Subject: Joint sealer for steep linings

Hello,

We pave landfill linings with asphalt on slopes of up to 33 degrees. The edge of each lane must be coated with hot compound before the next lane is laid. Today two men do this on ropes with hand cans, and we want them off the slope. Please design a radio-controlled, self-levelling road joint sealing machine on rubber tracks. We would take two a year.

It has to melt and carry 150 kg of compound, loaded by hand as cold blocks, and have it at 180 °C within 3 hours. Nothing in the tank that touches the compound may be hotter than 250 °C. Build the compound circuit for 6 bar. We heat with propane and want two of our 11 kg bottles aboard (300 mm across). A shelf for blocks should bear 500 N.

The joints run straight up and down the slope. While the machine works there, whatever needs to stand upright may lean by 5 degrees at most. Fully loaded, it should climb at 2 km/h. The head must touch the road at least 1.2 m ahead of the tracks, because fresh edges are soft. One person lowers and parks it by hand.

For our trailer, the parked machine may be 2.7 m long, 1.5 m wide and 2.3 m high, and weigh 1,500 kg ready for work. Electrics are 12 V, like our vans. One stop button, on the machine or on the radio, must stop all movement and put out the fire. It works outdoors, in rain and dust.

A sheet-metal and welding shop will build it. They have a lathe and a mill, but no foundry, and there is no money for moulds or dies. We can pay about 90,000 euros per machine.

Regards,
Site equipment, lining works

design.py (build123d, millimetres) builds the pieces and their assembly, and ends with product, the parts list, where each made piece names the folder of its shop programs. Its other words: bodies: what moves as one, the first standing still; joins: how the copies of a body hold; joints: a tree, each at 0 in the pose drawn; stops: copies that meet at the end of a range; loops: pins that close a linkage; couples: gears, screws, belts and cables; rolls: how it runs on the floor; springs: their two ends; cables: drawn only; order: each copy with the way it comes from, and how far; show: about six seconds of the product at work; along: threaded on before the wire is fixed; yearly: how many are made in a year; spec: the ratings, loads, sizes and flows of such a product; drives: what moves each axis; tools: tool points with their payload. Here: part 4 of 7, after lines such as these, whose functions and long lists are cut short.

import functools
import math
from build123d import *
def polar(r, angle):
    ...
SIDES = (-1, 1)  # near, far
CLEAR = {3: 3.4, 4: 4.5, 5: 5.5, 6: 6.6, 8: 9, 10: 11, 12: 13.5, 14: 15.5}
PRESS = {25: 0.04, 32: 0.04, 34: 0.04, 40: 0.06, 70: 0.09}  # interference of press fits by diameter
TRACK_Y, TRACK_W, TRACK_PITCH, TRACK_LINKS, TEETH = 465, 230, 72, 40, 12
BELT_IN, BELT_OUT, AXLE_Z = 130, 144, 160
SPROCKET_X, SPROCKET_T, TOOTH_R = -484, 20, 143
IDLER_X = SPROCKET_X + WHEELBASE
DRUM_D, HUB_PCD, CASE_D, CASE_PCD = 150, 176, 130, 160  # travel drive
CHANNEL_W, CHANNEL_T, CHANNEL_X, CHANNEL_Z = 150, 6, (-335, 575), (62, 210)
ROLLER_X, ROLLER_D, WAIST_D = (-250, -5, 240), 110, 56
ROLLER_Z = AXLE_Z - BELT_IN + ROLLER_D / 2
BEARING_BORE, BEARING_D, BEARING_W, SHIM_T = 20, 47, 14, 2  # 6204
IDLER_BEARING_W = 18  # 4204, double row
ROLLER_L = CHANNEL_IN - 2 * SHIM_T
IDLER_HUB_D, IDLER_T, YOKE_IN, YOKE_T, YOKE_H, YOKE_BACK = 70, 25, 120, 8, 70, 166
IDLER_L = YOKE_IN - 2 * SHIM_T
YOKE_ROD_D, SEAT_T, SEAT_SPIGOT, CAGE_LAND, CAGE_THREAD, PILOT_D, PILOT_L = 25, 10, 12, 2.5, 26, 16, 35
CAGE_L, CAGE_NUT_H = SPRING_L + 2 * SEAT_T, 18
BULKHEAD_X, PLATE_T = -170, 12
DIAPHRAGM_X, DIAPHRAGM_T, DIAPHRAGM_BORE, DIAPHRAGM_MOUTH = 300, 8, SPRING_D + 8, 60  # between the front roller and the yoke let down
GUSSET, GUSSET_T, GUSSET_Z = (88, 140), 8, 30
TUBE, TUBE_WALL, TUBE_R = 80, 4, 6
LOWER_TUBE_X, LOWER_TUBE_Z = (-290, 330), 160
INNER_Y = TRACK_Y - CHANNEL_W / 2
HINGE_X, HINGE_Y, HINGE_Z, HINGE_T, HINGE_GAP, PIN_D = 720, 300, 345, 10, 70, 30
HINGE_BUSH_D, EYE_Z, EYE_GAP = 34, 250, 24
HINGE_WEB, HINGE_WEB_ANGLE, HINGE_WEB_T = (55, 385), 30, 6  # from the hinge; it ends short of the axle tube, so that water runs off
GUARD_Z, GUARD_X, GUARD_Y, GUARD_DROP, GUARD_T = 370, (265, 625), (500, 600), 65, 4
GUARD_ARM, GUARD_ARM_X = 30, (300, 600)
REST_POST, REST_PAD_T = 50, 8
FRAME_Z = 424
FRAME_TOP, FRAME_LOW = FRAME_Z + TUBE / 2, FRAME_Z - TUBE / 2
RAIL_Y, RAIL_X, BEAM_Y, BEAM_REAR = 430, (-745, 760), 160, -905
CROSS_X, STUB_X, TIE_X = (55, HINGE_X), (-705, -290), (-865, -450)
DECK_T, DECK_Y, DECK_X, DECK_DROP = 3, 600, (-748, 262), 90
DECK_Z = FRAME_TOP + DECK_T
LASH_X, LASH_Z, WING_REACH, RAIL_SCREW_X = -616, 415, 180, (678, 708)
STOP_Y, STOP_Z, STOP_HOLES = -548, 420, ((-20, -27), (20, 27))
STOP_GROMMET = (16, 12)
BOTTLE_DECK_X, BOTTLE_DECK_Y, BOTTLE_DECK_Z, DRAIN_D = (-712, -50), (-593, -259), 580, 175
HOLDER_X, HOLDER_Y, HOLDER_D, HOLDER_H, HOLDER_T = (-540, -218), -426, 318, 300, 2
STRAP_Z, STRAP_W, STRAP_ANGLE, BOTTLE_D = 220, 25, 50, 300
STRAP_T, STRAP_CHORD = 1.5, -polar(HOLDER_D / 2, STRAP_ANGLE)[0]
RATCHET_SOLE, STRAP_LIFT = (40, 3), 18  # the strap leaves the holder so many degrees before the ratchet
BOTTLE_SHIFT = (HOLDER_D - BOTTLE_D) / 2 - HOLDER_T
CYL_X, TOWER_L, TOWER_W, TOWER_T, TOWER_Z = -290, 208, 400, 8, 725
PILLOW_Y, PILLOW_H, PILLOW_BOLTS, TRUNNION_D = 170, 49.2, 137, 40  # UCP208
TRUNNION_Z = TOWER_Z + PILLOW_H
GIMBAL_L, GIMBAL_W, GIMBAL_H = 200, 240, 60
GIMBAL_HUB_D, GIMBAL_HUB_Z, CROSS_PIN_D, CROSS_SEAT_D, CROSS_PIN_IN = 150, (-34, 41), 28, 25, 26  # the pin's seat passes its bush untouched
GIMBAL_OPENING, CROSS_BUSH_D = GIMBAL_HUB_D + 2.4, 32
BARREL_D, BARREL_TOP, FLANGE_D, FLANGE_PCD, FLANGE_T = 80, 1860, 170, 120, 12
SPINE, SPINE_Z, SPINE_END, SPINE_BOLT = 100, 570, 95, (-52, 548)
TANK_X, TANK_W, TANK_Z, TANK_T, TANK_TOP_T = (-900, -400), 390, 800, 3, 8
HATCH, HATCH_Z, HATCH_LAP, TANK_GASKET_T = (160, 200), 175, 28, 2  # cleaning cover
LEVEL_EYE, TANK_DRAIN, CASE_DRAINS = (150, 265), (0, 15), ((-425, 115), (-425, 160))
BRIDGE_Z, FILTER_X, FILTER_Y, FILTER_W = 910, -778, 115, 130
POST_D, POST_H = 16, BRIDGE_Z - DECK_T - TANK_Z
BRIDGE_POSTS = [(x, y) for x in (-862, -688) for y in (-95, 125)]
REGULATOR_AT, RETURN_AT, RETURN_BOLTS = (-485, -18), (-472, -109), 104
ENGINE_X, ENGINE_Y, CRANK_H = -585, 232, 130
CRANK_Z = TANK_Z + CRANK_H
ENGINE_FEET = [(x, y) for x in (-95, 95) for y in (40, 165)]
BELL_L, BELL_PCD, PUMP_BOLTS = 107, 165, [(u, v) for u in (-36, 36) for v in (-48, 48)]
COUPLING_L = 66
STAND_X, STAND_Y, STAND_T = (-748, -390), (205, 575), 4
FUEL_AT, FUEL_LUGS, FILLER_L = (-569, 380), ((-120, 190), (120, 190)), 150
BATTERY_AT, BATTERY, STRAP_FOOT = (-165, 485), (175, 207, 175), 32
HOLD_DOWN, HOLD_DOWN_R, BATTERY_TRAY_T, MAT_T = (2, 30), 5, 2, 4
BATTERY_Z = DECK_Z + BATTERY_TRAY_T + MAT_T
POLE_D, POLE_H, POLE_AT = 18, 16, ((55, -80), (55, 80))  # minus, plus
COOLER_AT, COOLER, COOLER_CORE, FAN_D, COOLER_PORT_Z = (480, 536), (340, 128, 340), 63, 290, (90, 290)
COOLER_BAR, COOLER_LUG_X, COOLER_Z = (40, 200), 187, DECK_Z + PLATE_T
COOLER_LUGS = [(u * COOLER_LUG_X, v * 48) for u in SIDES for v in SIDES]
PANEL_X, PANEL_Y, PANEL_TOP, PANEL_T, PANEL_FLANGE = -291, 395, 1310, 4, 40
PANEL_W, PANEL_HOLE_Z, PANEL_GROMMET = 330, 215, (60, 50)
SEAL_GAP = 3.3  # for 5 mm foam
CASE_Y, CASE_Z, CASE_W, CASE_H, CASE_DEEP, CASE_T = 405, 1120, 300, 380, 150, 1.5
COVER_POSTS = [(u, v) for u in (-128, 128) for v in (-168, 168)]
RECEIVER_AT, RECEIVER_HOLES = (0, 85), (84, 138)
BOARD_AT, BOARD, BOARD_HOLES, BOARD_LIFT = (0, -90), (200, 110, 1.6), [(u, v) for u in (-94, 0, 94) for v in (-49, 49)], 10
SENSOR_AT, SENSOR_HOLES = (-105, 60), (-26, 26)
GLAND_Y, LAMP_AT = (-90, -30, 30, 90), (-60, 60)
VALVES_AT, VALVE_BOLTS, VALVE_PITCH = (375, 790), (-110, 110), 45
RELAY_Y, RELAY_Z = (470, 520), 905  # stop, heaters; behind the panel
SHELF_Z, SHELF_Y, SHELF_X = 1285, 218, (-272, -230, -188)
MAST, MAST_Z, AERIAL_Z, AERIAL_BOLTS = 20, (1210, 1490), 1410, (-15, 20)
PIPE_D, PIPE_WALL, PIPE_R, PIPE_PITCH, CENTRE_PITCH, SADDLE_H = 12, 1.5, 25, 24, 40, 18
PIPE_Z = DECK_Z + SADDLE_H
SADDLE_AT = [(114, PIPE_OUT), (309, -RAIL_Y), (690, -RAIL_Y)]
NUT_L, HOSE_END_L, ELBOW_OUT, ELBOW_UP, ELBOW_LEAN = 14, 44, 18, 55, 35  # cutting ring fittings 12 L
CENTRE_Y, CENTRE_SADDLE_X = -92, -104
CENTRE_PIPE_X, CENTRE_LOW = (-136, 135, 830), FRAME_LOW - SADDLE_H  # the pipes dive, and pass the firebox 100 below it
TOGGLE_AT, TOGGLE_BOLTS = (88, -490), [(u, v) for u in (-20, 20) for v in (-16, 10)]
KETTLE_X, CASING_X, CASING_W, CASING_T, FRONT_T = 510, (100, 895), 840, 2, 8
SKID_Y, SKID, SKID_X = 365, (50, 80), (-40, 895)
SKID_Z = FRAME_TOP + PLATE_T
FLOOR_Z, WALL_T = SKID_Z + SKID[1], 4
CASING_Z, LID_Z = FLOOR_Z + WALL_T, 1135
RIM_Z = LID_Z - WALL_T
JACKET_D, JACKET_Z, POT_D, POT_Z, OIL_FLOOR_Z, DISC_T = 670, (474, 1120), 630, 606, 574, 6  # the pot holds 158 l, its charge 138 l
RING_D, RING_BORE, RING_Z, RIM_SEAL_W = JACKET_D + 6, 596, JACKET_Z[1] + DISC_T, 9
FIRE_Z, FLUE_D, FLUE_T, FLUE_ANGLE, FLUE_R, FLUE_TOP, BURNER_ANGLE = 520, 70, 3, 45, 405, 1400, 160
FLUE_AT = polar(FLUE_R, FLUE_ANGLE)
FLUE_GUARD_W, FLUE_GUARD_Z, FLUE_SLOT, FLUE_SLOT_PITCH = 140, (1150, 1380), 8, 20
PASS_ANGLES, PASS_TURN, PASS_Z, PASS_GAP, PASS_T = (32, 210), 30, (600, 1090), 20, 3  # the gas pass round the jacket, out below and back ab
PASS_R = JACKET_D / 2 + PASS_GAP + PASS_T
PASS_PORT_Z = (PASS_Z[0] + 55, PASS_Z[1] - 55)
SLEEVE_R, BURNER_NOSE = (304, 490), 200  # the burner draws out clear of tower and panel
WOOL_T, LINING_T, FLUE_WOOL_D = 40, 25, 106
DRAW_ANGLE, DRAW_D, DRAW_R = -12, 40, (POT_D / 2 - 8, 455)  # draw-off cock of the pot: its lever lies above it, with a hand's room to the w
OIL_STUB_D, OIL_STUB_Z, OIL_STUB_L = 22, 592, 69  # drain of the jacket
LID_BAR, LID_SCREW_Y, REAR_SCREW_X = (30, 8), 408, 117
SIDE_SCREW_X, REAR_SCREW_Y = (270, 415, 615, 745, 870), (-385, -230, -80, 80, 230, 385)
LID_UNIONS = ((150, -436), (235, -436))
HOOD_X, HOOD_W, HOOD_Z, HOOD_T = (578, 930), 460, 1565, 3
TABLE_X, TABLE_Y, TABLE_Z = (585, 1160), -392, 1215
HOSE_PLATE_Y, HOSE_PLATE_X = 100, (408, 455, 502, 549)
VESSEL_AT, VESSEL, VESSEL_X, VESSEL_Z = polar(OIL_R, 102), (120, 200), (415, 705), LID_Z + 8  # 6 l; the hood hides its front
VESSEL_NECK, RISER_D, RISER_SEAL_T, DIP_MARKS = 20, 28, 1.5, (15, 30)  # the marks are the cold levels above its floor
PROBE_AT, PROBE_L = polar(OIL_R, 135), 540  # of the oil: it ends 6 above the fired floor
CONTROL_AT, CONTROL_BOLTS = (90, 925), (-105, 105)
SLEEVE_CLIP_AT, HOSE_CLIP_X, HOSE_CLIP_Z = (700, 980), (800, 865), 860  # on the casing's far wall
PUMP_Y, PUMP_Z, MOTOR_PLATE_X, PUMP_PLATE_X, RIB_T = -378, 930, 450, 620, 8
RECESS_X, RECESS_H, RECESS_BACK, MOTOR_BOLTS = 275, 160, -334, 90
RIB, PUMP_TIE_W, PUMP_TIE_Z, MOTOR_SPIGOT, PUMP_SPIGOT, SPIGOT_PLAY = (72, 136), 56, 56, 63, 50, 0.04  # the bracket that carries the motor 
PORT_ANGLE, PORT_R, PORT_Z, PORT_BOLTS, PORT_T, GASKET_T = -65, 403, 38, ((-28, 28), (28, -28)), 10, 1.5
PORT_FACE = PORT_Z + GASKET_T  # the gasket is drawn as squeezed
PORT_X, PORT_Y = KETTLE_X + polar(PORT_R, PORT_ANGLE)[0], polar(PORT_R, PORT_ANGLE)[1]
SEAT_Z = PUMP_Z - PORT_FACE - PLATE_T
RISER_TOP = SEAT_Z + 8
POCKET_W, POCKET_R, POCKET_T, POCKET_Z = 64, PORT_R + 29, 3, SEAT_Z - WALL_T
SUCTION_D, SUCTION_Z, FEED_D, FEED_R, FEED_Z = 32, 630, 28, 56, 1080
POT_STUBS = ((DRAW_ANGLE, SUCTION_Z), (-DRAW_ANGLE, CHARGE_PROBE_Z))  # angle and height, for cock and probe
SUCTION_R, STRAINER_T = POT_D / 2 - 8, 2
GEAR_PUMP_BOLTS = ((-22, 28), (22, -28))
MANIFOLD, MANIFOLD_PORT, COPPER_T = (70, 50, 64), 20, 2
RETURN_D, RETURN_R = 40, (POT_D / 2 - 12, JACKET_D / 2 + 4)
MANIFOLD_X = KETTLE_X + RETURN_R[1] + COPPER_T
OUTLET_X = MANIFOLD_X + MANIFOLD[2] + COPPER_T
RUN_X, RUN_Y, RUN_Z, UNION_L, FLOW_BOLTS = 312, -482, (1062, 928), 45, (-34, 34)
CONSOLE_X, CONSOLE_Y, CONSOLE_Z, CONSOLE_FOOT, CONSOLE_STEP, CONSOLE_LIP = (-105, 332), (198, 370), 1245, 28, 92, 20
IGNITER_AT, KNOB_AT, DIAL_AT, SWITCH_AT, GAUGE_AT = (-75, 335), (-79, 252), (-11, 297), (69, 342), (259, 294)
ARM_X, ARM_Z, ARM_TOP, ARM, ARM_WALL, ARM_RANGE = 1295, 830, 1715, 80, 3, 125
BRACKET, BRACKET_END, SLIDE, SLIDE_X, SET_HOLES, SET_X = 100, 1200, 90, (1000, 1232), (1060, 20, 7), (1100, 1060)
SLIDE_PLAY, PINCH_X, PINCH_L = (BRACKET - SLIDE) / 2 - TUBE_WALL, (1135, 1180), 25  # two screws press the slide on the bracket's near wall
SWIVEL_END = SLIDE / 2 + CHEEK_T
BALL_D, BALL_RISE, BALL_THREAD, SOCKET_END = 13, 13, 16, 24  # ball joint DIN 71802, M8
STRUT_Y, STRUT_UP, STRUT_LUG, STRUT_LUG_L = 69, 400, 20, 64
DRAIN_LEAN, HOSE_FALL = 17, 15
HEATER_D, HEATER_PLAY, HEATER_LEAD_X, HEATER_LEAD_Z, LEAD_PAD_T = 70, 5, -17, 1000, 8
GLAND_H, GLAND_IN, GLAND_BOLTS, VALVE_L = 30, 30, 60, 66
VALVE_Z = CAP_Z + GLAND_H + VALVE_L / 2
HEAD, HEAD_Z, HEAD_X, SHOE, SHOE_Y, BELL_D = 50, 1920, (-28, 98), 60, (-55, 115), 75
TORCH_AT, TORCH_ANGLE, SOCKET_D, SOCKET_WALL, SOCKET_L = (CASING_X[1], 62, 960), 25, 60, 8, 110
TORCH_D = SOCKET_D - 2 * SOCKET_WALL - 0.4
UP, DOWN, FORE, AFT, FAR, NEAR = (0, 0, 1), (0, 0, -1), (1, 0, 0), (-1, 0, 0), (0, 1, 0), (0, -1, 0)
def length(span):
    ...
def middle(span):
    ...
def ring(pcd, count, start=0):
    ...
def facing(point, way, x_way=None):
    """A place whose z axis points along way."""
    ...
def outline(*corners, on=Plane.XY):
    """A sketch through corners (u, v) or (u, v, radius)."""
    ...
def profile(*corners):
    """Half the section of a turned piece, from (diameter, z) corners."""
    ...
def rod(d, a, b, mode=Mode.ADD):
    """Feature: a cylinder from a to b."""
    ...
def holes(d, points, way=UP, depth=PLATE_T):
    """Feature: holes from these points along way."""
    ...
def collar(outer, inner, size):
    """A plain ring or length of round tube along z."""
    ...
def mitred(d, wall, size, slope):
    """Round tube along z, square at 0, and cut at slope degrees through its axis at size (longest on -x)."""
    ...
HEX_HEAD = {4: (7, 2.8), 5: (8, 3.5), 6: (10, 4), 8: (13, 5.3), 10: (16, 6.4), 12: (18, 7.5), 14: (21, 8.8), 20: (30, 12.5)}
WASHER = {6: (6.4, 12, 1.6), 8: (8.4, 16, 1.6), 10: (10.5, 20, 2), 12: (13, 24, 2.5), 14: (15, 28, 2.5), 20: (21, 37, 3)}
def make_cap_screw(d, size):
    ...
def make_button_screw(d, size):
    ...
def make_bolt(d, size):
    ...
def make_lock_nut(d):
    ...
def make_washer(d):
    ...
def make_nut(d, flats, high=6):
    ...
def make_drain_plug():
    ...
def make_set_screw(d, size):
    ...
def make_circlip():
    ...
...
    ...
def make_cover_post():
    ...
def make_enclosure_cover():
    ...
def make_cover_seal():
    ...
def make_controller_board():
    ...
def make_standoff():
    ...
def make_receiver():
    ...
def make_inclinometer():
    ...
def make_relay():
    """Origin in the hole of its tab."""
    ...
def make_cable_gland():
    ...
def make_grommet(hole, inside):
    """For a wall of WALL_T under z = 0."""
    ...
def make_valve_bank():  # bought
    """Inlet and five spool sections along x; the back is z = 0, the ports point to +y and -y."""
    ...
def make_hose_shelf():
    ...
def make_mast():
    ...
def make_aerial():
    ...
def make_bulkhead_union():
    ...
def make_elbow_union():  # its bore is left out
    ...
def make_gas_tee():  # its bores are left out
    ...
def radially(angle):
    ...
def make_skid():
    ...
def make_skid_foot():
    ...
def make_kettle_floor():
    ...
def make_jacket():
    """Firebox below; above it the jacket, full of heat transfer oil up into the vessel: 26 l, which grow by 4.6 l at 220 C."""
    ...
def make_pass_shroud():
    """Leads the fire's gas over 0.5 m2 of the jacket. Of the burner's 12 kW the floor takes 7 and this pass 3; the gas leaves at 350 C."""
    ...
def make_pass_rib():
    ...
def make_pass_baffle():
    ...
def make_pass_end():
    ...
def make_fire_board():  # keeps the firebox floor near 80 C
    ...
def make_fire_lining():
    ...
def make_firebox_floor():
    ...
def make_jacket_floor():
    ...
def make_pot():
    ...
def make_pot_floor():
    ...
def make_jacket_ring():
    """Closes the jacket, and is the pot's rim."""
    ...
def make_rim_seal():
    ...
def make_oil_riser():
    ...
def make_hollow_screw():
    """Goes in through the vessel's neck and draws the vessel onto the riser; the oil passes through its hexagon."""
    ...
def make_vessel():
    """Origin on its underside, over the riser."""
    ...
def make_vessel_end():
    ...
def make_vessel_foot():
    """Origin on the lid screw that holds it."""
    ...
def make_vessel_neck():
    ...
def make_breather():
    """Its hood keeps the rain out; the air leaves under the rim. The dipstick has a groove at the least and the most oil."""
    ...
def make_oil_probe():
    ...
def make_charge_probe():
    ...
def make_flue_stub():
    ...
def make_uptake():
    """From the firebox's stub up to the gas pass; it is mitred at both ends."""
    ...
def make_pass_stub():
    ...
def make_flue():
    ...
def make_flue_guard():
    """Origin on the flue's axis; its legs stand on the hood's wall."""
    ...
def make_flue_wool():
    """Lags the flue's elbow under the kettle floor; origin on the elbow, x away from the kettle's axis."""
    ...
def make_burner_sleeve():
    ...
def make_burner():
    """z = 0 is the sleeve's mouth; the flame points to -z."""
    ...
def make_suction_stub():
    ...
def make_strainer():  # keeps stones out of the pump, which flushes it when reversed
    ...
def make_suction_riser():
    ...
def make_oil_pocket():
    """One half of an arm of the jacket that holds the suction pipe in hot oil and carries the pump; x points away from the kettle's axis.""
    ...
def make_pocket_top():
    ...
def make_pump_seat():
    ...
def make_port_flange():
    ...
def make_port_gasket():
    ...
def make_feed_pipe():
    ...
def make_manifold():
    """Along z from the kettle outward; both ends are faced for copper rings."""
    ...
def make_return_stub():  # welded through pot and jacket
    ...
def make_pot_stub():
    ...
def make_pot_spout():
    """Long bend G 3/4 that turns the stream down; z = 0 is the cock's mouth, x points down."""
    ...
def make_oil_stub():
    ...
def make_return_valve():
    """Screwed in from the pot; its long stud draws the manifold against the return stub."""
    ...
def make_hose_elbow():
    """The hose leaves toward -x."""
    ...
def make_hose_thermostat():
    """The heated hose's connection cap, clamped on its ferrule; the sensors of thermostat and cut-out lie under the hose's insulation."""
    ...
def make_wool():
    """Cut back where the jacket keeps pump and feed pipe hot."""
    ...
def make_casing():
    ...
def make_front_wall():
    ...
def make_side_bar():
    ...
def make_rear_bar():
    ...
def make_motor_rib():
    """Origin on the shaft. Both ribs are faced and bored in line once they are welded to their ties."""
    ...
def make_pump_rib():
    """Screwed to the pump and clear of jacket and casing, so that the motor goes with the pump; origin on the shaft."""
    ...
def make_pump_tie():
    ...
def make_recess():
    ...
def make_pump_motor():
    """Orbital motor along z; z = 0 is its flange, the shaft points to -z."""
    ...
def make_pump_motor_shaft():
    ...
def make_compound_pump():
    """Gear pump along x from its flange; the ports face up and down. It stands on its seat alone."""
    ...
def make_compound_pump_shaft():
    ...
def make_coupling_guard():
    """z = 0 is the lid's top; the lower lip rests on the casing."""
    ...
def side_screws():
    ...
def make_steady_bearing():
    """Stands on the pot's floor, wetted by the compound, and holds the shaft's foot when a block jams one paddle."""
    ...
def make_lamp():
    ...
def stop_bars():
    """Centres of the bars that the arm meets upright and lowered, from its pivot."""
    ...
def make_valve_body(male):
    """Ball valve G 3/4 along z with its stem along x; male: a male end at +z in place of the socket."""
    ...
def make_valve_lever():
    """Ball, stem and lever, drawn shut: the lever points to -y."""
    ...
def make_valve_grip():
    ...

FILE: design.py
def make_clamp_lever():
    with BuildPart() as lever:  # M10 x 20, lever 78
        revolve(profile((0, -20), (8, -20), (10, -19), (10, 0), (16, 0), (16, 8), (22, 8), (19, 31, 2), (0, 31)))
        extrude(outline((0, 16), (30, 23), (78, 38, 3), (76, 47, 3), (28, 33), (0, 28), on=Plane.XZ), amount=6.5, both=True)
    return lever.part


def make_torch_socket():
    with BuildPart() as socket:
        add(mitred(SOCKET_D, SOCKET_WALL, SOCKET_L, TORCH_ANGLE))
        holes(8, [(0, 0, 22)], FAR, SOCKET_D / 2)
    return socket.part


def make_torch():
    """Hand torch along z; z = 0 is the socket's mouth."""
    with BuildPart() as torch:
        revolve(profile((40, -70), (TORCH_D, -70), (TORCH_D, 4), (20, 16), (9, 20), (9, 290), (18, 294), (18, 345), (0, 345), (0, 0), (40, -10)))
        rod(10, (0, 0, 328), (26, 0, 328))
        rod(24, (26, 0, 328), (38, 0, 328))
    return torch.part


def make_torch_grip():
    with BuildPart() as grip:
        revolve(profile((0, 345), (26, 345), (32, 400, 60), (28, 475, 5), (0, 475)))
    return grip.part


# ---------------------------------------------------------------- places

def upright(x, y, z, t):
    """A plate drawn in side view, whose middle plane is at y."""
    return facing((x, y + t / 2, z), NEAR)


def outward(x, y, z):
    """A pair of places at -y and +y that look away from the middle."""
    return [facing((x, side * y, z), (0, side, 0)) for side in SIDES]


def spread(places, points, z=0, way=UP):
    """A place at each point of a hole pattern, on each of these places."""
    return [place * facing((*point, z), way) for place in places for point in points]


def both_ends(places, z):
    """A place at each end of these shafts, looking outward."""
    return [place * facing((0, 0, side * z), (0, 0, side)) for place in places for side in SIDES]


def on_kettle_at(r, angle, z):
    return Vector(KETTLE_X, 0, z) + Vector(*polar(r, angle))


def level(z):
    return Pos(KETTLE_X, 0, z)


ORIGIN = [Location()]
TRACKS = [Pos(0, side * TRACK_Y, 0) for side in SIDES]
DRIVES = outward(SPROCKET_X, INNER_Y, AXLE_Z)
SPROCKET_SEAT = (CHANNEL_W - SPROCKET_T) / 2
ROLLERS = [track * facing((x, 0, ROLLER_Z), FAR) for track in TRACKS for x in ROLLER_X]
IDLERS = [track * facing((IDLER_X, 0, AXLE_Z), FAR) for track in TRACKS]
YOKE_X = IDLER_X - YOKE_BACK
CAGE_X = YOKE_X - CAGE_L
HINGE_PINS = outward(HINGE_X, HINGE_Y + HINGE_GAP / 2 + HINGE_T, HINGE_Z)
HINGE_BOSSES = [facing((HINGE_X, side * HINGE_Y, HINGE_Z), NEAR) for side in SIDES]
EYE_PIN = facing((CYL_X, -EYE_GAP / 2 - PLATE_T, EYE_Z), NEAR)
RAIL_OUT = RAIL_Y + TUBE / 2
STOP = facing((DECK_X[1], STOP_Y, STOP_Z), FORE)
BOTTLE = Pos(HOLDER_X[0], HOLDER_Y - BOTTLE_SHIFT, BOTTLE_DECK_Z)
OUTLET_CAP = BOTTLE * facing((*polar(48, 30), 552), (*polar(1, 30), 0), UP)
CENTRE_PIPES = [Pos(0, CENTRE_Y + k * CENTRE_PITCH, PIPE_Z) for k in (-1, 0, 1)]
CLAMPS = [Pos(*point, PIPE_Z) for point in SADDLE_AT]
CENTRE_CLAMPS = [Pos(CENTRE_SADDLE_X, CENTRE_Y, PIPE_Z), facing((CROSS_X[1], CENTRE_Y, CENTRE_LOW), DOWN)]
PIPE_ENDS = [Pos(0, 0, PIPE_Z) * facing(pipe_corners(k)[end], way) for end, way in ((0, FAR), (-1, FORE)) for k in range(3)] + [pipe * facing(centre_corners()[-1], FORE) for pipe in CENTRE_PIPES]
ELBOW_WAY = (0, *polar(1, 90 + ELBOW_LEAN))
PIPE_ELBOWS = [pipe * facing(centre_corners()[0], AFT, ELBOW_WAY) for pipe in CENTRE_PIPES]
TOGGLE = Pos(*TOGGLE_AT, DECK_Z)
GIMBAL = Pos(CYL_X, 0, TRUNNION_Z)
PILLOWS = [Pos(CYL_X, side * PILLOW_Y, TOWER_Z) * Rot(0, 0, 90 + 90 * side) for side in SIDES]
PILLOW_POINTS = [(side * PILLOW_BOLTS / 2, 0) for side in SIDES]
TANK_BACK = facing((TANK_X[0], 0, FRAME_TOP), FORE)
TANK_HATCH = facing((TANK_X[0], 0, FRAME_TOP + HATCH_Z), AFT)
DRAIN_ELBOWS = [Pos(*point, TANK_Z) * Rot(0, 0, 50) for point in CASE_DRAINS]
ENGINE = Pos(ENGINE_X, ENGINE_Y, CRANK_Z)
BELL = ENGINE * facing((0, 0, 0), NEAR)
ENGINE_COUPLING = BELL * Pos(0, 0, 63.5 - COUPLING_L / 2)
PUMPS = BELL * Pos(0, 0, BELL_L)
FUEL = Pos(*FUEL_AT, DECK_Z)
POLES = [Pos(*BATTERY_AT, BATTERY_Z) * Pos(*pole, BATTERY[2]) for pole in POLE_AT]
PANEL_HOLE = Vector(PANEL_X, PANEL_Y, DECK_Z + PANEL_HOLE_Z)
CASE = facing((PANEL_X, CASE_Y, CASE_Z), FORE)
COVER = CASE * Pos(0, 0, CASE_DEEP + SEAL_GAP + CASE_T) * Rot(0, 180, 0)
GLANDS = [CASE * facing((u, -CASE_H / 2, 95), NEAR) for u in GLAND_Y] + [CASE * facing((40, CASE_H / 2, 85), FAR)]
VALVES = facing((PANEL_X, *VALVES_AT), FORE)
RELAYS = [facing((PANEL_X - PANEL_T, y, RELAY_Z), AFT, NEAR) for y in RELAY_Y]
MAST_AT = (PANEL_X - PANEL_FLANGE / 2, PANEL_Y + (PANEL_W + MAST) / 2)
UNIONS = [((x, SHELF_Y, SHELF_Z), WALL_T) for x in SHELF_X] + [((*p, RIM_Z), WALL_T) for p in LID_UNIONS]
HOOD_UNIONS = [Pos(x, HOSE_PLATE_Y, HOOD_Z + DISC_T) for x in HOSE_PLATE_X]
OIL_COOLER = Pos(*COOLER_AT, COOLER_Z)
REGULATOR = Pos(*REGULATOR_AT, TANK_Z + POST_H)
RISER = level(VESSEL_Z) * Pos(*VESSEL_AT)
VESSEL_SCREW = (SIDE_SCREW_X[2], LID_SCREW_Y)
FLUE_WAY, FLUE_BACK = radially(FLUE_ANGLE), radially(FLUE_ANGLE + 180)
PASS_ENDS = [facing(on_kettle_at((JACKET_D / 2 + PASS_R) / 2, angle, middle(PASS_Z)), radially(angle + side * 90), radially(angle)) for angle, side in zip(PASS_ANGLES, SIDES)]
SLEEVE_CLIP = facing((SLEEVE_CLIP_AT[0], CASING_W / 2, SLEEVE_CLIP_AT[1]), FAR)
HOSE_CLIPS = [facing((x, CASING_W / 2, HOSE_CLIP_Z), FAR, DOWN) for x in HOSE_CLIP_X]
BURNER_WAY = radially(BURNER_ANGLE)
BURNER = facing(on_kettle_at(SLEEVE_R[1], BURNER_ANGLE, FIRE_Z), BURNER_WAY, UP)
SUCTION_WAY = radially(PORT_ANGLE)
SUCTION = facing(on_kettle_at(SUCTION_R, PORT_ANGLE, SUCTION_Z), SUCTION_WAY, UP)
POCKET = Pos(KETTLE_X, 0, 0) * Rot(0, 0, PORT_ANGLE)
PORT = Pos(PORT_X, PORT_Y, PUMP_Z + PORT_FACE)
RETURN = facing(on_kettle_at(RETURN_R[0], 0, FEED_Z), FORE)
OUTLET = facing((OUTLET_X, 0, FEED_Z), FORE, (0, *polar(1, 180 - HOSE_FALL)))
POT_VALVE = facing(on_kettle_at(DRAW_R[1] + VALVE_L / 2, DRAW_ANGLE, SUCTION_Z), radially(DRAW_ANGLE + 180), UP)
OIL_STUB = facing(on_kettle_at(JACKET_D / 2 - WALL_T, -DRAW_ANGLE, OIL_STUB_Z), radially(-DRAW_ANGLE), UP)
CHARGE_PROBE = facing(on_kettle_at(DRAW_R[1], *POT_STUBS[1]), radially(-DRAW_ANGLE), UP)
GAS_VALVE = Pos(*GAUGE_AT, CONSOLE_Z - CASING_T)
PUMP_MOTOR = facing((MOTOR_PLATE_X, PUMP_Y, PUMP_Z), AFT, NEAR)
PUMP_COUPLING = PUMP_MOTOR * Pos(0, 0, -48 - COUPLING_L / 2)
COMPOUND_PUMP = Pos(PUMP_PLATE_X + RIB_T, PUMP_Y, PUMP_Z)
PUMP_BRACKET = Pos((MOTOR_PLATE_X + RIB_T + PUMP_PLATE_X) / 2, PUMP_Y, PUMP_Z)
RUNS = [Pos(RUN_X, RUN_Y, z) for z in RUN_Z]
CONTROL = facing((CASING_X[0], *CONTROL_AT), AFT)
ON_TABLE = [p for p in side_screws() if p[0] > TABLE_X[0] and p[1] < 0]
CONSOLE_POINTS = (IGNITER_AT, KNOB_AT, DIAL_AT, SWITCH_AT)
PIVOT = Pos(ARM_X, 0, ARM_Z)
SWIVEL = PIVOT * facing((0, 0, 0), FAR)
STOP_BARS = [PIVOT * facing((u, 0, v), FAR) for u, v in stop_bars()]
BUFFER = STOP_BARS[1] * Rot(0, 0, ARM_RANGE)
STRUT_LUG_AT = facing((ARM_X + (ARM + STRUT_LUG) / 2, STRUT_Y, ARM_Z + STRUT_UP), FAR)
BALLS = [(STRUT_LUG_AT * Pos(0, 0, BALL_RISE)).position, (STOP_BARS[1] * Pos(0, 0, STRUT_Y + BALL_RISE)).position]
STRUT_TOP, STRUT_FOOT = (facing(ball, FAR, other - ball) for ball, other in zip(BALLS, reversed(BALLS)))
STRUT_SPAN = round((BALLS[0] - BALLS[1]).length)
ELBOW = SWIVEL * Pos(0, 0, SWIVEL_END + PLATE_T) * Rot(0, 0, HOSE_FALL)
DRAIN = PIVOT * Rot(0, -DRAIN_LEAN, 0) * facing((0, -SWIVEL_END - 2 - VALVE_L / 2, 0), FAR)
LEAD_PAD = facing((ARM_X + HEATER_LEAD_X, ARM / 2, HEATER_LEAD_Z), FAR)
HEAD_VALVE = Pos(ARM_X, 0, VALVE_Z)
HEAD_FACE = facing((ARM_X + HEAD_X[1], 0, HEAD_Z), FORE)
PINCH_Y = BRACKET / 2 + SLIDE_PLAY
SHOE_Z = HEAD_Z + (HEAD + SHOE) / 2
TORCH_WAY = Vector(*polar(1, TORCH_ANGLE))
TORCH = facing(Vector(TORCH_AT) + TORCH_WAY * SOCKET_L, TORCH_WAY, UP)


def along_run(k, count):
    """The place of the count-th fitting from the flow valve, on its upper or lower run; the run plate follows the third."""
    return RUNS[k] * facing((math.copysign(22 + (abs(count) - 1) * UNION_L + DECK_T * (count > 3), count), 0, 0), (math.copysign(1, count), 0, 0), NEAR)


if __name__ == "__main__":
    assembly = Compound(children=[
        *[track * make_track_frame() for track in TRACKS],  # Track frame
        *[track * facing((BULKHEAD_X, 0, AXLE_Z), FORE) * make_frame_bulkhead() for track in TRACKS],  # Frame bulkhead
        *[track * facing((DIAPHRAGM_X, 0, AXLE_Z), FORE) * make_frame_diaphragm() for track in TRACKS],  # Frame diaphragm
        *[upright(SPROCKET_X, side * (INNER_Y - PLATE_T / 2), AXLE_Z, PLATE_T) * make_motor_plate() for side in SIDES],  # Motor plate
        facing((LOWER_TUBE_X[0], PLATE_T - INNER_Y, LOWER_TUBE_Z), FAR) * make_rear_axle_tube(),  # Rear axle tube-1
        *[facing((LOWER_TUBE_X[0] - TUBE / 2, side * (INNER_Y - PLATE_T), AXLE_Z + deck * GUSSET_Z), (0, 0, side), AFT) * make_motor_gusset() for side in SIDES for deck in SIDES],  # Motor gusset
        facing((LOWER_TUBE_X[1], -INNER_Y, LOWER_TUBE_Z), FAR) * make_front_axle_tube(),  # Front axle tube-1
        *[upright(HINGE_X, side * HINGE_Y + leaf * (HINGE_GAP + HINGE_T) / 2, HINGE_Z, HINGE_T) * make_hinge_plate() for side in SIDES for leaf in SIDES],  # Hinge plate
        *[Pos(HINGE_X, side * HINGE_Y, HINGE_Z) * Rot(0, -HINGE_WEB_ANGLE, 0) * Pos(-middle(HINGE_WEB), 0, -HINGE_WEB_T / 2) * make_hinge_web() for side in SIDES],  # Hinge web
        *[upright(CYL_X, side * (EYE_GAP + PLATE_T) / 2, EYE_Z, PLATE_T) * make_eye_lug() for side in SIDES],  # Eye lug
        *[Pos(CYL_X, side * BEAM_Y, LOWER_TUBE_Z + TUBE / 2) * make_rest_post() for side in SIDES],  # Rest post
        *[Pos(CYL_X, side * BEAM_Y, FRAME_LOW - REST_PAD_T) * make_rest_pad() for side in SIDES],  # Rest pad
        *[place * make_mudguard_arm() for x in GUARD_ARM_X for place in outward(x, HINGE_Y + HINGE_GAP / 2 + HINGE_T, GUARD_Z - GUARD_T - GUARD_ARM / 2)],  # Mudguard arm
        *[Pos(GUARD_X[0], side * middle(GUARD_Y), GUARD_Z) * make_mudguard() for side in SIDES],  # Mudguard
        *[track * Pos(SPROCKET_X, 0, AXLE_Z) * make_track() for track in TRACKS],  # Track
        *[place * make_travel_drive_case() for place in DRIVES],  # Travel drive case
        *[place * make_travel_drive_hub() for place in DRIVES],  # Travel drive hub
        *[place * make_cap_screw(12, 25) for place in spread(DRIVES, ring(CASE_PCD, 6), -PLATE_T, DOWN)],  # Drive screw
        *[place * Pos(0, 0, SPROCKET_SEAT) * make_sprocket() for place in DRIVES],  # Sprocket
        *[place * make_cap_screw(10, 35) for place in spread(DRIVES, ring(HUB_PCD, 6), SPROCKET_SEAT + SPROCKET_T)],  # Sprocket screw
        *[place * make_roller() for place in ROLLERS],  # Roller
        *[place * make_roller_axle() for place in ROLLERS],  # Roller axle
        *[place * collar(28.6, BEARING_BORE, BEARING_W) for place in both_ends(ROLLERS, ROLLER_L / 2 - BEARING_W)],  # Bearing inner ring
        *[place * collar(BEARING_D, 29.2, BEARING_W) for place in both_ends(ROLLERS, ROLLER_L / 2 - BEARING_W)],  # Bearing outer ring
        *[place * collar(28.6, BEARING_BORE, IDLER_BEARING_W) for place in both_ends(IDLERS, IDLER_L / 2 - IDLER_BEARING_W)],  # Idler bearing inner ring
        *[place * collar(BEARING_D, 29.2, IDLER_BEARING_W) for place in both_ends(IDLERS, IDLER_L / 2 - IDLER_BEARING_W)],  # Idler bearing outer ring
        *[place * collar(28, BEARING_BORE, SHIM_T) for place in both_ends(ROLLERS, ROLLER_L / 2) + both_ends(IDLERS, IDLER_L / 2)],  # Shim
        *[place * make_washer(12) for place in both_ends(ROLLERS, CHANNEL_W / 2)],  # Roller washer
        *[place * make_bolt(12, 30) for place in both_ends(ROLLERS, CHANNEL_W / 2 + WASHER[12][2])],  # Roller bolt
        *[place * make_idler_hub() for place in IDLERS],  # Idler hub
        *[place * Pos(0, 0, -IDLER_T / 2) * make_idler_rim() for place in IDLERS],  # Idler rim
        *[place * make_idler_axle() for place in IDLERS],  # Idler axle
        *[track * upright(IDLER_X, side * (YOKE_IN + YOKE_T) / 2, AXLE_Z, YOKE_T) * make_yoke_arm() for track in TRACKS for side in SIDES],  # Yoke arm
        *[track * facing((YOKE_X, 0, AXLE_Z), FORE) * make_yoke_back() for track in TRACKS],  # Yoke back
        *[track * facing((YOKE_X + PLATE_T, 0, AXLE_Z), AFT) * make_yoke_rod() for track in TRACKS],  # Yoke rod
        *[place * make_guide_bush() for place in both_ends(IDLERS, YOKE_IN / 2 + YOKE_T)],  # Guide bush
        *[place * make_bolt(12, 40) for place in both_ends(IDLERS, CHANNEL_W / 2 + 4.5)],  # Idler bolt
        *[track * facing((x, 0, AXLE_Z), way) * make_spring_seat() for x, way in ((YOKE_X, AFT), (CAGE_X, FORE)) for track in TRACKS],  # Spring seat

        *[track * facing((CAGE_X + SEAT_T, 0, AXLE_Z), FORE) * make_recoil_spring() for track in TRACKS],  # Recoil spring
        *[track * facing((CAGE_X, 0, AXLE_Z), AFT) * make_washer(20) for track in TRACKS],  # Cage washer
        *[track * facing((CAGE_X - WASHER[20][2], 0, AXLE_Z), AFT) * make_nut(20, HEX_HEAD[20][0], CAGE_NUT_H) for track in TRACKS],  # Cage nut
        *[track * facing((BULKHEAD_X + PLATE_T, 0, AXLE_Z), FORE) * make_track_adjuster() for track in TRACKS],  # Track adjuster
        *[track * facing((BULKHEAD_X, 0, AXLE_Z), AFT) * make_grease_valve() for track in TRACKS],  # Grease valve
        *[place * make_hinge_pin() for place in HINGE_PINS],  # Hinge pin
        EYE_PIN * make_eye_pin(),  # Eye pin-1
        *[place * Pos(0, 0, -grip - 1.95) * make_circlip() for place, grip in [*((pin, HINGE_GAP + 2 * HINGE_T) for pin in HINGE_PINS), (EYE_PIN, EYE_GAP + 2 * PLATE_T)]],  # Circlip

        *[facing((RAIL_X[0], side * RAIL_Y, FRAME_Z), (0, 0, -side)) * make_rail() for side in SIDES],  # Rail
        *[place * make_cap_screw(10, 12) for x in RAIL_SCREW_X for place in outward(x, RAIL_OUT, FRAME_Z)],  # Rail screw
        *[Pos(x, 0, FRAME_Z) * make_cross_tube() for x in CROSS_X],  # Cross tube
        *[facing((BEAM_REAR, side * BEAM_Y, FRAME_Z), FORE) * make_beam() for side in SIDES],  # Beam
        *[place * make_stub() for x in STUB_X for place in outward(x, BEAM_Y + TUBE / 2, FRAME_Z)],  # Stub
        *[facing((x, TUBE / 2 - BEAM_Y, FRAME_Z), FAR) * make_tie() for x in TIE_X],  # Tie
        *[facing((x, side * y, FRAME_Z), way) * make_tube_plug(TUBE, TUBE, TUBE_WALL) for x, y, way in ((RAIL_X[0], RAIL_Y, AFT), (BEAM_REAR, BEAM_Y, AFT), (RAIL_X[1], RAIL_Y, FORE)) for side in SIDES],  # Frame plug
        *[place * make_hinge_boss() for place in HINGE_BOSSES],  # Hinge boss
        *[place * collar(HINGE_BUSH_D + PRESS[HINGE_BUSH_D], PIN_D, 30) for place in both_ends(HINGE_BOSSES, HINGE_GAP / 2 - 31)],  # Hinge bush
        *[Pos(RAIL_X[1] - 23, side * RAIL_OUT, FRAME_TOP - 2 * HINGE_T) * Rot(0, 0, 90 - 90 * side) * make_wing() for side in SIDES],  # Wing
        Pos(0, 0, FRAME_TOP) * make_near_deck(),  # Near deck-1
        Pos(0, 0, FRAME_TOP) * make_far_deck(),  # Far deck-1
        *[facing((x, side * RAIL_OUT, FRAME_TOP), (side, 0, 0), (0, side, 0)) * make_deck_end() for x, side in ((RAIL_X[0] + WALL_T, -1), (RAIL_X[0], 1), (DECK_X[1] - WALL_T, 1))],  # Deck end
        facing((DECK_X[1], -RAIL_OUT, FRAME_TOP), AFT, NEAR) * make_stop_plate(),  # Stop plate-1
        *[place * make_lashing_boss() for place in outward(LASH_X, RAIL_OUT, LASH_Z)],  # Lashing boss
        *[place * Rot(0, 0, 90) * make_eye_bolt() for place in outward(LASH_X, DECK_Y, LASH_Z)],  # Eye bolt
        Pos(0, 0, FRAME_TOP) * make_centre_deck(),  # Centre deck-1
        facing((middle(BOTTLE_DECK_X), middle(BOTTLE_DECK_Y), BOTTLE_DECK_Z), DOWN) * make_bottle_deck(),  # Bottle deck-1
        *[Pos(x, 0, DECK_Z) * make_deck_foot() for x, y in foot_screws(0)],  # Deck foot
        *[place * make_button_screw(6, 16) for place in spread(ORIGIN, foot_screws(0) + foot_screws(1), DECK_Z + DECK_T)],  # Foot screw
        *[Pos(x, HOLDER_Y, BOTTLE_DECK_Z) * make_bottle_holder() for x in HOLDER_X],  # Bottle holder
        BOTTLE * make_gas_bottle(),  # Gas bottle-1
        BOTTLE * make_bottle_valve(),  # Bottle valve-1
        OUTLET_CAP * make_outlet_cap(),  # Outlet cap-1
        Pos(HOLDER_X[0], HOLDER_Y, BOTTLE_DECK_Z + STRAP_Z) * make_bottle_strap(),  # Bottle strap-1
        Pos(HOLDER_X[1], HOLDER_Y, BOTTLE_DECK_Z + STRAP_Z) * make_spare_strap(),  # Spare strap-1
        *[Pos(x, HOLDER_Y + y, BOTTLE_DECK_Z + STRAP_Z) * make_ratchet() for x, y in zip(HOLDER_X, (-HOLDER_D / 2 - RATCHET_SOLE[1], STRAP_CHORD + STRAP_T))],  # Ratchet
        STOP * make_stop_base(),  # Stop base-1
        STOP * make_stop_lid(),  # Stop lid-1
        STOP * make_stop_head(),  # Stop head-1
        *[place * make_cap_screw(4, 12) for place in spread([STOP], STOP_HOLES, -WALL_T, DOWN)],  # Stop screw
        STOP * facing((0, 0, -WALL_T), DOWN) * make_grommet(*STOP_GROMMET),  # Stop grommet-1
        Pos(0, 0, PIPE_Z) * make_outer_pipe(),  # Outer pipe-1
        Pos(0, 0, PIPE_Z) * make_middle_pipe(),  # Middle pipe-1
        Pos(0, 0, PIPE_Z) * make_inner_pipe(),  # Inner pipe-1
        *[place * make_centre_pipe() for place in CENTRE_PIPES],  # Centre pipe
        *[place * Rot(180, 0, 0) * make_clamp_half(PIPE_PITCH, 6) for place in CLAMPS],  # Pipe cradle
        *[place * make_clamp_half(PIPE_PITCH, CLEAR[6]) for place in CLAMPS],  # Pipe saddle
        *[place * Rot(180, 0, 0) * make_clamp_half(CENTRE_PITCH, 6) for place in CENTRE_CLAMPS],  # Centre cradle
        *[place * make_clamp_half(CENTRE_PITCH, CLEAR[6]) for place in CENTRE_CLAMPS],  # Centre saddle
        *[place * make_bolt(6, 30) for place in spread(CLAMPS, clamp_bolts(PIPE_PITCH), SADDLE_H) + spread(CENTRE_CLAMPS, clamp_bolts(CENTRE_PITCH), SADDLE_H)],  # Saddle bolt
        *[place * make_pipe_coupling() for place in PIPE_ENDS],  # Pipe coupling
        *[place * make_pipe_elbow() for place in PIPE_ELBOWS],  # Pipe elbow
        TOGGLE * make_toggle_clamp(),  # Toggle clamp-1
        TOGGLE * make_toggle_grip(),  # Toggle grip-1
        *[place * make_bolt(6, 16) for place in spread(ORIGIN, toggle_bolts(), DECK_Z + 4) + spread(ORIGIN, battery_bolts(), DECK_Z + 2)],  # Deck bolt
        *[place * make_lock_nut(6) for place in spread(ORIGIN, foot_screws(0) + toggle_bolts() + battery_bolts(), FRAME_TOP, DOWN)],  # Deck nut

        *[facing((CYL_X + side * (TOWER_L - TOWER_T) / 2 - TOWER_T / 2, 0, FRAME_TOP), FORE) * make_tower_wall() for side in SIDES],  # Tower wall
        *[place * Pos(0, 0, -PLATE_T) * make_tower_top() for place in PILLOWS],  # Tower top
        facing((CYL_X + TOWER_L / 2, 0, SPINE_Z), FORE) * make_spine(),  # Spine-1
        facing((SPINE_BOLT[0], -SPINE / 2, SPINE_BOLT[1]), NEAR) * make_bolt(12, 16),  # Spine bolt-1
        facing((CROSS_X[0], 0, (DECK_Z + SPINE_Z - SPINE / 2) / 2), FORE) * make_spine_foot(),  # Spine foot-1
        *[place * make_pillow_housing() for place in PILLOWS],  # Pillow housing
        *[place * make_pillow_ring() for place in PILLOWS],  # Pillow ring
        *[place * make_washer(12) for place in spread(PILLOWS, PILLOW_POINTS, 18)],  # Pillow washer
        *[place * make_bolt(12, 35) for place in spread(PILLOWS, PILLOW_POINTS, 18 + WASHER[12][2])],  # Pillow bolt
        GIMBAL * make_gimbal_block(),  # Gimbal block-1
        *[place * make_trunnion() for place in outward(CYL_X, GIMBAL_W / 2, TRUNNION_Z)],  # Trunnion
        *[GIMBAL * facing((side * (GIMBAL_L / 2 - 20), 0, 0), (side, 0, 0)) * collar(CROSS_BUSH_D + PRESS[CROSS_BUSH_D], CROSS_PIN_D, 20) for side in SIDES],  # Cross bush
        GIMBAL * make_gimbal_hub(),  # Gimbal hub-1
        *[GIMBAL * facing((side * (GIMBAL_HUB_D / 2 - CROSS_PIN_IN), 0, 0), (side, 0, 0)) * make_cross_pin() for side in SIDES],  # Cross pin
        GIMBAL * make_cylinder_barrel(),  # Cylinder barrel-1
        GIMBAL * make_cylinder_rod(),  # Cylinder rod-1
        *[place * make_cap_screw(10, 25) for place in spread([GIMBAL], ring(FLANGE_PCD, 6), GIMBAL_HUB_Z[1] + FLANGE_T)],  # Flange screw

        Pos(TANK_X[0], 0, FRAME_TOP) * make_tank_tub(),  # Tank tub-1
        facing((TANK_X[1] - TANK_T, 0, FRAME_TOP), FORE) * make_tank_end(),  # Tank end-1
        TANK_BACK * make_tank_back(),  # Tank back-1
        TANK_HATCH * make_tank_gasket(),  # Tank gasket-1
        TANK_HATCH * Pos(0, 0, TANK_GASKET_T) * make_tank_cover(),  # Tank cover-1
        *[place * make_bolt(6, 16) for place in spread([TANK_HATCH], hatch_bolts(), TANK_GASKET_T + DISC_T)],  # Hatch bolt
        TANK_BACK * facing((*LEVEL_EYE, 0), DOWN) * make_level_eye(),  # Level eye-1
        *[place * make_drain_plug() for place in (TANK_BACK * facing((*TANK_DRAIN, 0), DOWN), OIL_STUB * Pos(0, 0, OIL_STUB_L))],  # Drain plug
        Pos(0, 0, TANK_Z - TANK_TOP_T) * make_tank_top(),  # Tank top-1
        *[place * make_drain_elbow() for place in DRAIN_ELBOWS],  # Drain elbow
        *[Pos(*point, TANK_Z) * make_post() for point in (*BRIDGE_POSTS, REGULATOR_AT)],  # Post
        Pos(FILTER_X, 0, TANK_Z) * make_filler_neck(),  # Filler neck-1
        Pos(FILTER_X, 0, TANK_Z + POST_H - 10) * make_filler_cap(),  # Filler cap-1
        Pos(0, 0, BRIDGE_Z) * make_filter_bridge(),  # Filter bridge-1
        *[place * make_button_screw(6, 12) for place in spread(ORIGIN, BRIDGE_POSTS, BRIDGE_Z)],  # Bridge screw
        *[Pos(FILTER_X, side * FILTER_Y, TANK_Z) * Rot(0, 0, 90 + 90 * side) * make_suction_filter() for side in SIDES],  # Suction filter
        Pos(*RETURN_AT, TANK_Z) * make_return_filter_head(),  # Return filter head-1
        Pos(*RETURN_AT, TANK_Z) * make_return_filter_cap(),  # Return filter cap-1
        *[place * make_cap_screw(6, 16) for place in spread(ORIGIN, filter_bolts(), TANK_Z + 8) + spread(ORIGIN, return_bolts(), TANK_Z + 10)],  # Filter screw
        REGULATOR * make_gas_regulator(),  # Gas regulator-1
        *[facing((x, middle(STAND_Y), DECK_Z), FORE) * make_stand_wall() for x in (STAND_X[0], STAND_X[1] - STAND_T)],  # Stand wall
        Pos(ENGINE_X, ENGINE_Y, TANK_Z - TANK_TOP_T) * make_engine_plate(),  # Engine plate-1
        ENGINE * make_engine_block(),  # Engine block-1
        ENGINE * make_engine_cowl(),  # Engine cowl-1
        ENGINE * make_air_cleaner(),  # Air cleaner-1
        ENGINE * make_oil_cap(),  # Oil cap-1
        ENGINE * facing((-185, 30, 140), (-85, 0, 200), (200, 0, 85)) * make_dipstick(),  # Dipstick-1
        ENGINE * make_muffler(),  # Muffler-1
        ENGINE * make_muffler_guard(),  # Muffler guard-1
        ENGINE * make_crankshaft(),  # Crankshaft-1
        *[place * make_bolt(10, 25) for place in spread([ENGINE], ENGINE_FEET, -CRANK_H - TANK_TOP_T, DOWN)],  # Engine bolt
        BELL * make_bell_housing(),  # Bell housing-1
        *[place * make_bolt(8, 25) for place in spread([BELL], ring(BELL_PCD, 4, 45), 12)],  # Bell bolt
        ENGINE_COUPLING * shaft_coupling(55, COUPLING_L, 25.4, 18),  # Engine coupling-1
        ENGINE_COUPLING * facing((25.4 / 2 + 10, 0, 12), FORE) * make_set_screw(6, 10),  # Engine coupling screw-1
        PUMPS * make_pump_stack(),  # Pump stack-1
        PUMPS * make_pump_shaft(),  # Pump shaft-1
        *[place * make_cap_screw(8, 25) for place in spread([PUMPS], PUMP_BOLTS, 12)],  # Stack screw
        FUEL * make_fuel_tank(),  # Fuel tank-1
        *[place * make_bolt(8, 25) for place in spread([FUEL], FUEL_LUGS, -DECK_T, DOWN)],  # Fuel tank bolt
        *[place * make_lock_nut(8) for place in spread([FUEL], FUEL_LUGS, 8)],  # Fuel tank nut
        Pos(*BATTERY_AT, DECK_Z) * make_battery_tray(),  # Battery tray-1
        Pos(*BATTERY_AT, BATTERY_Z - MAT_T) * make_battery_mat(),  # Battery mat-1
        Pos(*BATTERY_AT, BATTERY_Z) * make_battery(),  # Battery-1
        Pos(BATTERY_AT[0], battery_bolts()[0][1], DECK_Z) * make_battery_strap(),  # Battery strap-1
        POLES[1] * make_master_switch(),  # Master switch-1
        *[OIL_COOLER * Pos(side * COOLER_LUG_X, 0, -PLATE_T) * make_cooler_bar() for side in SIDES],  # Cooler bar
        OIL_COOLER * make_oil_cooler(),  # Oil cooler-1
        *[place * make_bolt(8, 16) for place in spread([OIL_COOLER], COOLER_LUGS, WALL_T)],  # Cooler bolt

        Pos(PANEL_X, PANEL_Y, DECK_Z) * make_panel(),  # Panel-1
        facing(PANEL_HOLE, FORE) * make_grommet(*PANEL_GROMMET),  # Panel grommet-1
        CASE * make_enclosure(),  # Enclosure-1
        *[place * make_cover_post() for place in spread([CASE], COVER_POSTS, CASE_T)],  # Cover post
        CASE * Pos(0, 0, CASE_DEEP) * make_cover_seal(),  # Cover seal-1
        COVER * make_enclosure_cover(),  # Enclosure cover-1
        *[place * make_button_screw(6, 12) for place in spread([COVER], COVER_POSTS, 0, DOWN)],  # Cover screw
        COVER * facing((-LAMP_AT[0], LAMP_AT[1], 0), DOWN) * make_lamp(),  # Lamp-1
        CASE * Pos(*BOARD_AT, CASE_T + BOARD_LIFT) * make_controller_board(),  # Controller board-1
        *[place * make_standoff() for place in spread([CASE], board_posts(), CASE_T)],  # Standoff
        *[place * make_cap_screw(3, 6) for place in spread([CASE], board_posts(), CASE_T + BOARD_LIFT + BOARD[2])],  # Board screw
        CASE * Pos(*RECEIVER_AT, CASE_T) * make_receiver(),  # Receiver-1
        *[place * make_cap_screw(6, 30) for place in spread([CASE], receiver_bolts(), CASE_T + 14)],  # Receiver screw
        *[place * make_lock_nut(6) for place in spread([CASE], receiver_bolts(), -PANEL_T, DOWN)],  # Receiver nut
        CASE * Pos(*SENSOR_AT, CASE_T) * make_inclinometer(),  # Inclinometer-1
        *[place * make_cap_screw(4, 12) for place in spread([CASE], sensor_bolts(), CASE_T + 6)],  # Sensor screw
        *[place * make_cable_gland() for place in GLANDS],  # Cable gland
        *[place * Pos(0, 0, -CASE_T - 6) * make_nut(20, 26) for place in GLANDS],  # Gland nut
        VALVES * make_valve_bank(),  # Valve bank-1
        *[place * make_bolt(8, 16) for place in spread([VALVES], [(u, 0) for u in VALVE_BOLTS], -PANEL_T, DOWN)],  # Valve bolt
        *[place * make_relay() for place in RELAYS],  # Relay
        *[place * Pos(0, 0, 3) * make_cap_screw(5, 8) for place in RELAYS],  # Relay screw
        Pos(0, SHELF_Y, SHELF_Z) * make_hose_shelf(),  # Hose shelf-1
        Pos(*MAST_AT, MAST_Z[0]) * make_mast(),  # Mast-1
        Pos(*MAST_AT, MAST_Z[1]) * make_tube_plug(MAST, MAST, 2),  # Mast plug-1
        Pos(MAST_AT[0] - MAST / 2, MAST_AT[1], AERIAL_Z) * make_aerial(),  # Aerial-1
        *[facing((MAST_AT[0] + MAST / 2, MAST_AT[1], AERIAL_Z + v), FORE) * make_cap_screw(5, 30) for v in AERIAL_BOLTS],  # Aerial screw
        *[Pos(*point) * Pos(0, 0, t) * make_bulkhead_union() for point, t in UNIONS],  # Bulkhead union
        HOOD_UNIONS[0] * make_gas_tee(),  # Gas tee-1
        *[place * make_elbow_union() for place in HOOD_UNIONS[1:]],  # Elbow union
        *[place * Pos(0, 0, -6) * make_nut(18, 24) for place in [Pos(*point) for point, t in UNIONS] + spread(HOOD_UNIONS, [(0, 0)], -DISC_T)],  # Union nut

        *[Pos(SKID_X[0], side * SKID_Y, SKID_Z + SKID[1] / 2) * make_skid() for side in SIDES],  # Skid
        *[Pos(x, side * SKID_Y, FRAME_TOP) * make_skid_foot() for side in SIDES for x in CROSS_X],  # Skid foot
        *[facing((x, side * SKID_Y, FRAME_TOP - TUBE_WALL), DOWN) * make_cap_screw(12, 20) for side in SIDES for x in CROSS_X],  # Kettle screw
        *[facing((x, side * SKID_Y, SKID_Z + SKID[1] / 2), way) * make_tube_plug(*SKID, TUBE_WALL) for x, way in zip(SKID_X, (AFT, FORE)) for side in SIDES],  # Skid plug
        level(FLOOR_Z) * make_kettle_floor(),  # Kettle floor-1
        level(JACKET_Z[0]) * make_jacket(),  # Jacket-1
        level(JACKET_Z[0] - WALL_T) * make_firebox_floor(),  # Firebox floor-1
        level(JACKET_Z[0]) * make_fire_board(),  # Fire board-1
        level(JACKET_Z[0] + LINING_T) * make_fire_lining(),  # Fire lining-1
        level(OIL_FLOOR_Z) * make_jacket_floor(),  # Jacket floor-1
        level(POT_Z) * make_pot(),  # Pot-1
        level(POT_Z - DISC_T) * make_pot_floor(),  # Pot floor-1
        level(POT_Z) * make_steady_bearing(),  # Steady bearing-1
        level(JACKET_Z[1]) * make_jacket_ring(),  # Jacket ring-1
        level(RING_Z) * make_rim_seal(),  # Rim seal-1
        level(RING_Z) * Pos(*VESSEL_AT) * make_oil_riser(),  # Oil riser-1
        RISER * Pos(0, 0, -RISER_SEAL_T) * collar(26, 20.2, RISER_SEAL_T),  # Riser seal-1
        RISER * make_vessel(),  # Vessel-1
        *[facing((x, VESSEL_AT[1], VESSEL_Z + VESSEL[1] / 2), way) * make_vessel_end() for x, way in zip(VESSEL_X, (FORE, AFT))],  # Vessel end
        Pos(*VESSEL_SCREW, LID_Z) * make_vessel_foot(),  # Vessel foot-1
        Pos(*VESSEL_SCREW, VESSEL_Z) * make_button_screw(6, 20),  # Vessel screw-1
        RISER * Pos(0, 0, TUBE_WALL) * make_hollow_screw(),  # Hollow screw-1
        RISER * Pos(0, 0, VESSEL[1]) * make_vessel_neck(),  # Vessel neck-1
        RISER * Pos(0, 0, VESSEL[1] + VESSEL_NECK) * make_breather(),  # Breather-1
        level(RING_Z) * Pos(*PROBE_AT) * make_oil_probe(),  # Oil probe-1
        CHARGE_PROBE * make_charge_probe(),  # Charge probe-1
        OIL_STUB * make_oil_stub(),  # Oil stub-1
        *[facing(on_kettle_at(DRAW_R[0], angle, z), radially(angle), UP) * make_pot_stub() for angle, z in POT_STUBS],  # Pot stub
        POT_VALVE * make_valve_body(True),  # Pot valve-1
        POT_VALVE * make_valve_lever(),  # Pot lever-1
        POT_VALVE * make_valve_grip(),  # Pot grip-1
        POT_VALVE * facing((0, 0, -VALVE_L / 2), DOWN, AFT) * make_pot_spout(),  # Pot spout-1
        facing(on_kettle_at(SLEEVE_R[0], FLUE_ANGLE, FIRE_Z), FLUE_WAY, UP) * make_flue_stub(),  # Flue stub-1
        facing(on_kettle_at(FLUE_R, FLUE_ANGLE, FIRE_Z), UP, FLUE_BACK) * make_uptake(),  # Uptake-1
        *[facing(on_kettle_at(PASS_R, FLUE_ANGLE, z), FLUE_WAY, way) * make_pass_stub() for z, way in zip(PASS_PORT_Z, (DOWN, UP))],  # Pass stub
        *[level(z) * make_pass_rib() for z in (PASS_Z[0], PASS_Z[1] - WALL_T)],  # Pass rib
        level(middle(PASS_Z)) * make_pass_baffle(),  # Pass baffle-1
        *[place * make_pass_end() for place in PASS_ENDS],  # Pass end
        level(PASS_Z[0]) * make_pass_shroud(),  # Pass shroud-1
        facing(on_kettle_at(FLUE_R, FLUE_ANGLE, FLUE_TOP), DOWN, FLUE_BACK) * make_flue(),  # Flue-1
        level(FLUE_GUARD_Z[0]) * Pos(*FLUE_AT) * make_flue_guard(),  # Flue guard-1
        facing(on_kettle_at(FLUE_R, FLUE_ANGLE, FIRE_Z), UP, FLUE_WAY) * make_flue_wool(),  # Flue wool-1

        BURNER * Pos(0, 0, -length(SLEEVE_R)) * make_burner_sleeve(),  # Burner sleeve-1
        BURNER * make_burner(),  # Burner-1
        BURNER * facing((28.8 + 12, 0, -25), FORE) * make_bolt(6, 12),  # Burner bolt-1
        SUCTION * make_suction_stub(),  # Suction stub-1
        SUCTION * Pos(0, 0, -STRAINER_T) * make_strainer(),  # Strainer-1
        facing((PORT_X, PORT_Y, RISER_TOP), DOWN, (*polar(-1, PORT_ANGLE), 0)) * make_suction_riser(),  # Suction riser-1
        *[POCKET * facing((0, 0, z), way) * make_oil_pocket() for z, way in ((CASING_Z, UP), (POCKET_Z, DOWN))],  # Oil pocket
        POCKET * Pos(0, 0, POCKET_Z) * make_pocket_top(),  # Pocket top-1
        Pos(PORT_X, PORT_Y, SEAT_Z) * make_pump_seat(),  # Pump seat-1
        PORT * make_port_flange(),  # Port flange-1
        *[Pos(PORT_X, PORT_Y, z) * make_port_gasket() for z in (PUMP_Z - PORT_FACE, PUMP_Z + PORT_Z)],  # Port gasket
        *[place * make_cap_screw(8, 100) for place in spread([PORT], PORT_BOLTS, PORT_T)],  # Port bolt
        PORT * Pos(0, 0, PORT_T) * make_feed_pipe(),  # Feed pipe-1
        RETURN * make_return_stub(),  # Return stub-1
        facing((MANIFOLD_X, 0, FEED_Z), FORE) * make_manifold(),  # Manifold-1
        *[facing((x - COPPER_T, 0, FEED_Z), FORE) * collar(32, 27.3, COPPER_T) for x in (MANIFOLD_X, OUTLET_X)],  # Copper ring
        RETURN * Rot(180, 0, 0) * make_return_valve(),  # Return valve-1
        OUTLET * make_hose_elbow(),  # Outlet nipple-1
        OUTLET * facing((-30, 0, 34), AFT) * make_hose_thermostat(),  # Hose thermostat-1
        level(CASING_Z) * make_wool(),  # Wool-1
        level(CASING_Z) * make_casing(),  # Casing-1
        facing((CASING_X[1] - FRONT_T, 0, CASING_Z), FORE) * make_front_wall(),  # Front wall-1
        *[Pos(0, side * LID_SCREW_Y, RIM_Z - LID_BAR[1]) * make_side_bar() for side in SIDES],  # Side bar
        Pos(REAR_SCREW_X, 0, RIM_Z - LID_BAR[1]) * make_rear_bar(),  # Rear bar-1
        facing((MOTOR_PLATE_X, PUMP_Y, PUMP_Z), FORE) * make_motor_rib(),  # Motor rib-1
        facing((PUMP_PLATE_X, PUMP_Y, PUMP_Z), FORE) * make_pump_rib(),  # Pump rib-1
        *[PUMP_BRACKET * facing((0, 0, side * PUMP_TIE_Z), (0, 0, side)) * make_pump_tie() for side in SIDES],  # Pump tie
        facing(((RECESS_X + MOTOR_PLATE_X) / 2, RECESS_BACK, PUMP_Z), NEAR) * make_recess(),  # Recess-1
        PUMP_MOTOR * make_pump_motor(),  # Pump motor-1
        PUMP_MOTOR * make_pump_motor_shaft(),  # Pump motor shaft-1
        *[place * make_cap_screw(8, 20) for place in spread([PUMP_MOTOR], [(0, side * MOTOR_BOLTS / 2) for side in SIDES], 10)],  # Pump motor screw
        PUMP_COUPLING * shaft_coupling(48, COUPLING_L, 20, 16),  # Pump coupling-1
        PUMP_COUPLING * facing((20 / 2 + 10, 0, 12), FORE) * make_set_screw(6, 10),  # Pump coupling screw-1
        COMPOUND_PUMP * make_compound_pump(),  # Compound pump-1
        COMPOUND_PUMP * make_compound_pump_shaft(),  # Compound pump shaft-1
        *[COMPOUND_PUMP * facing((-RIB_T, *point), AFT) * make_bolt(8, 20) for point in GEAR_PUMP_BOLTS],  # Pump bolt
        Pos(0, 0, LID_Z) * make_coupling_guard(),  # Coupling guard-1
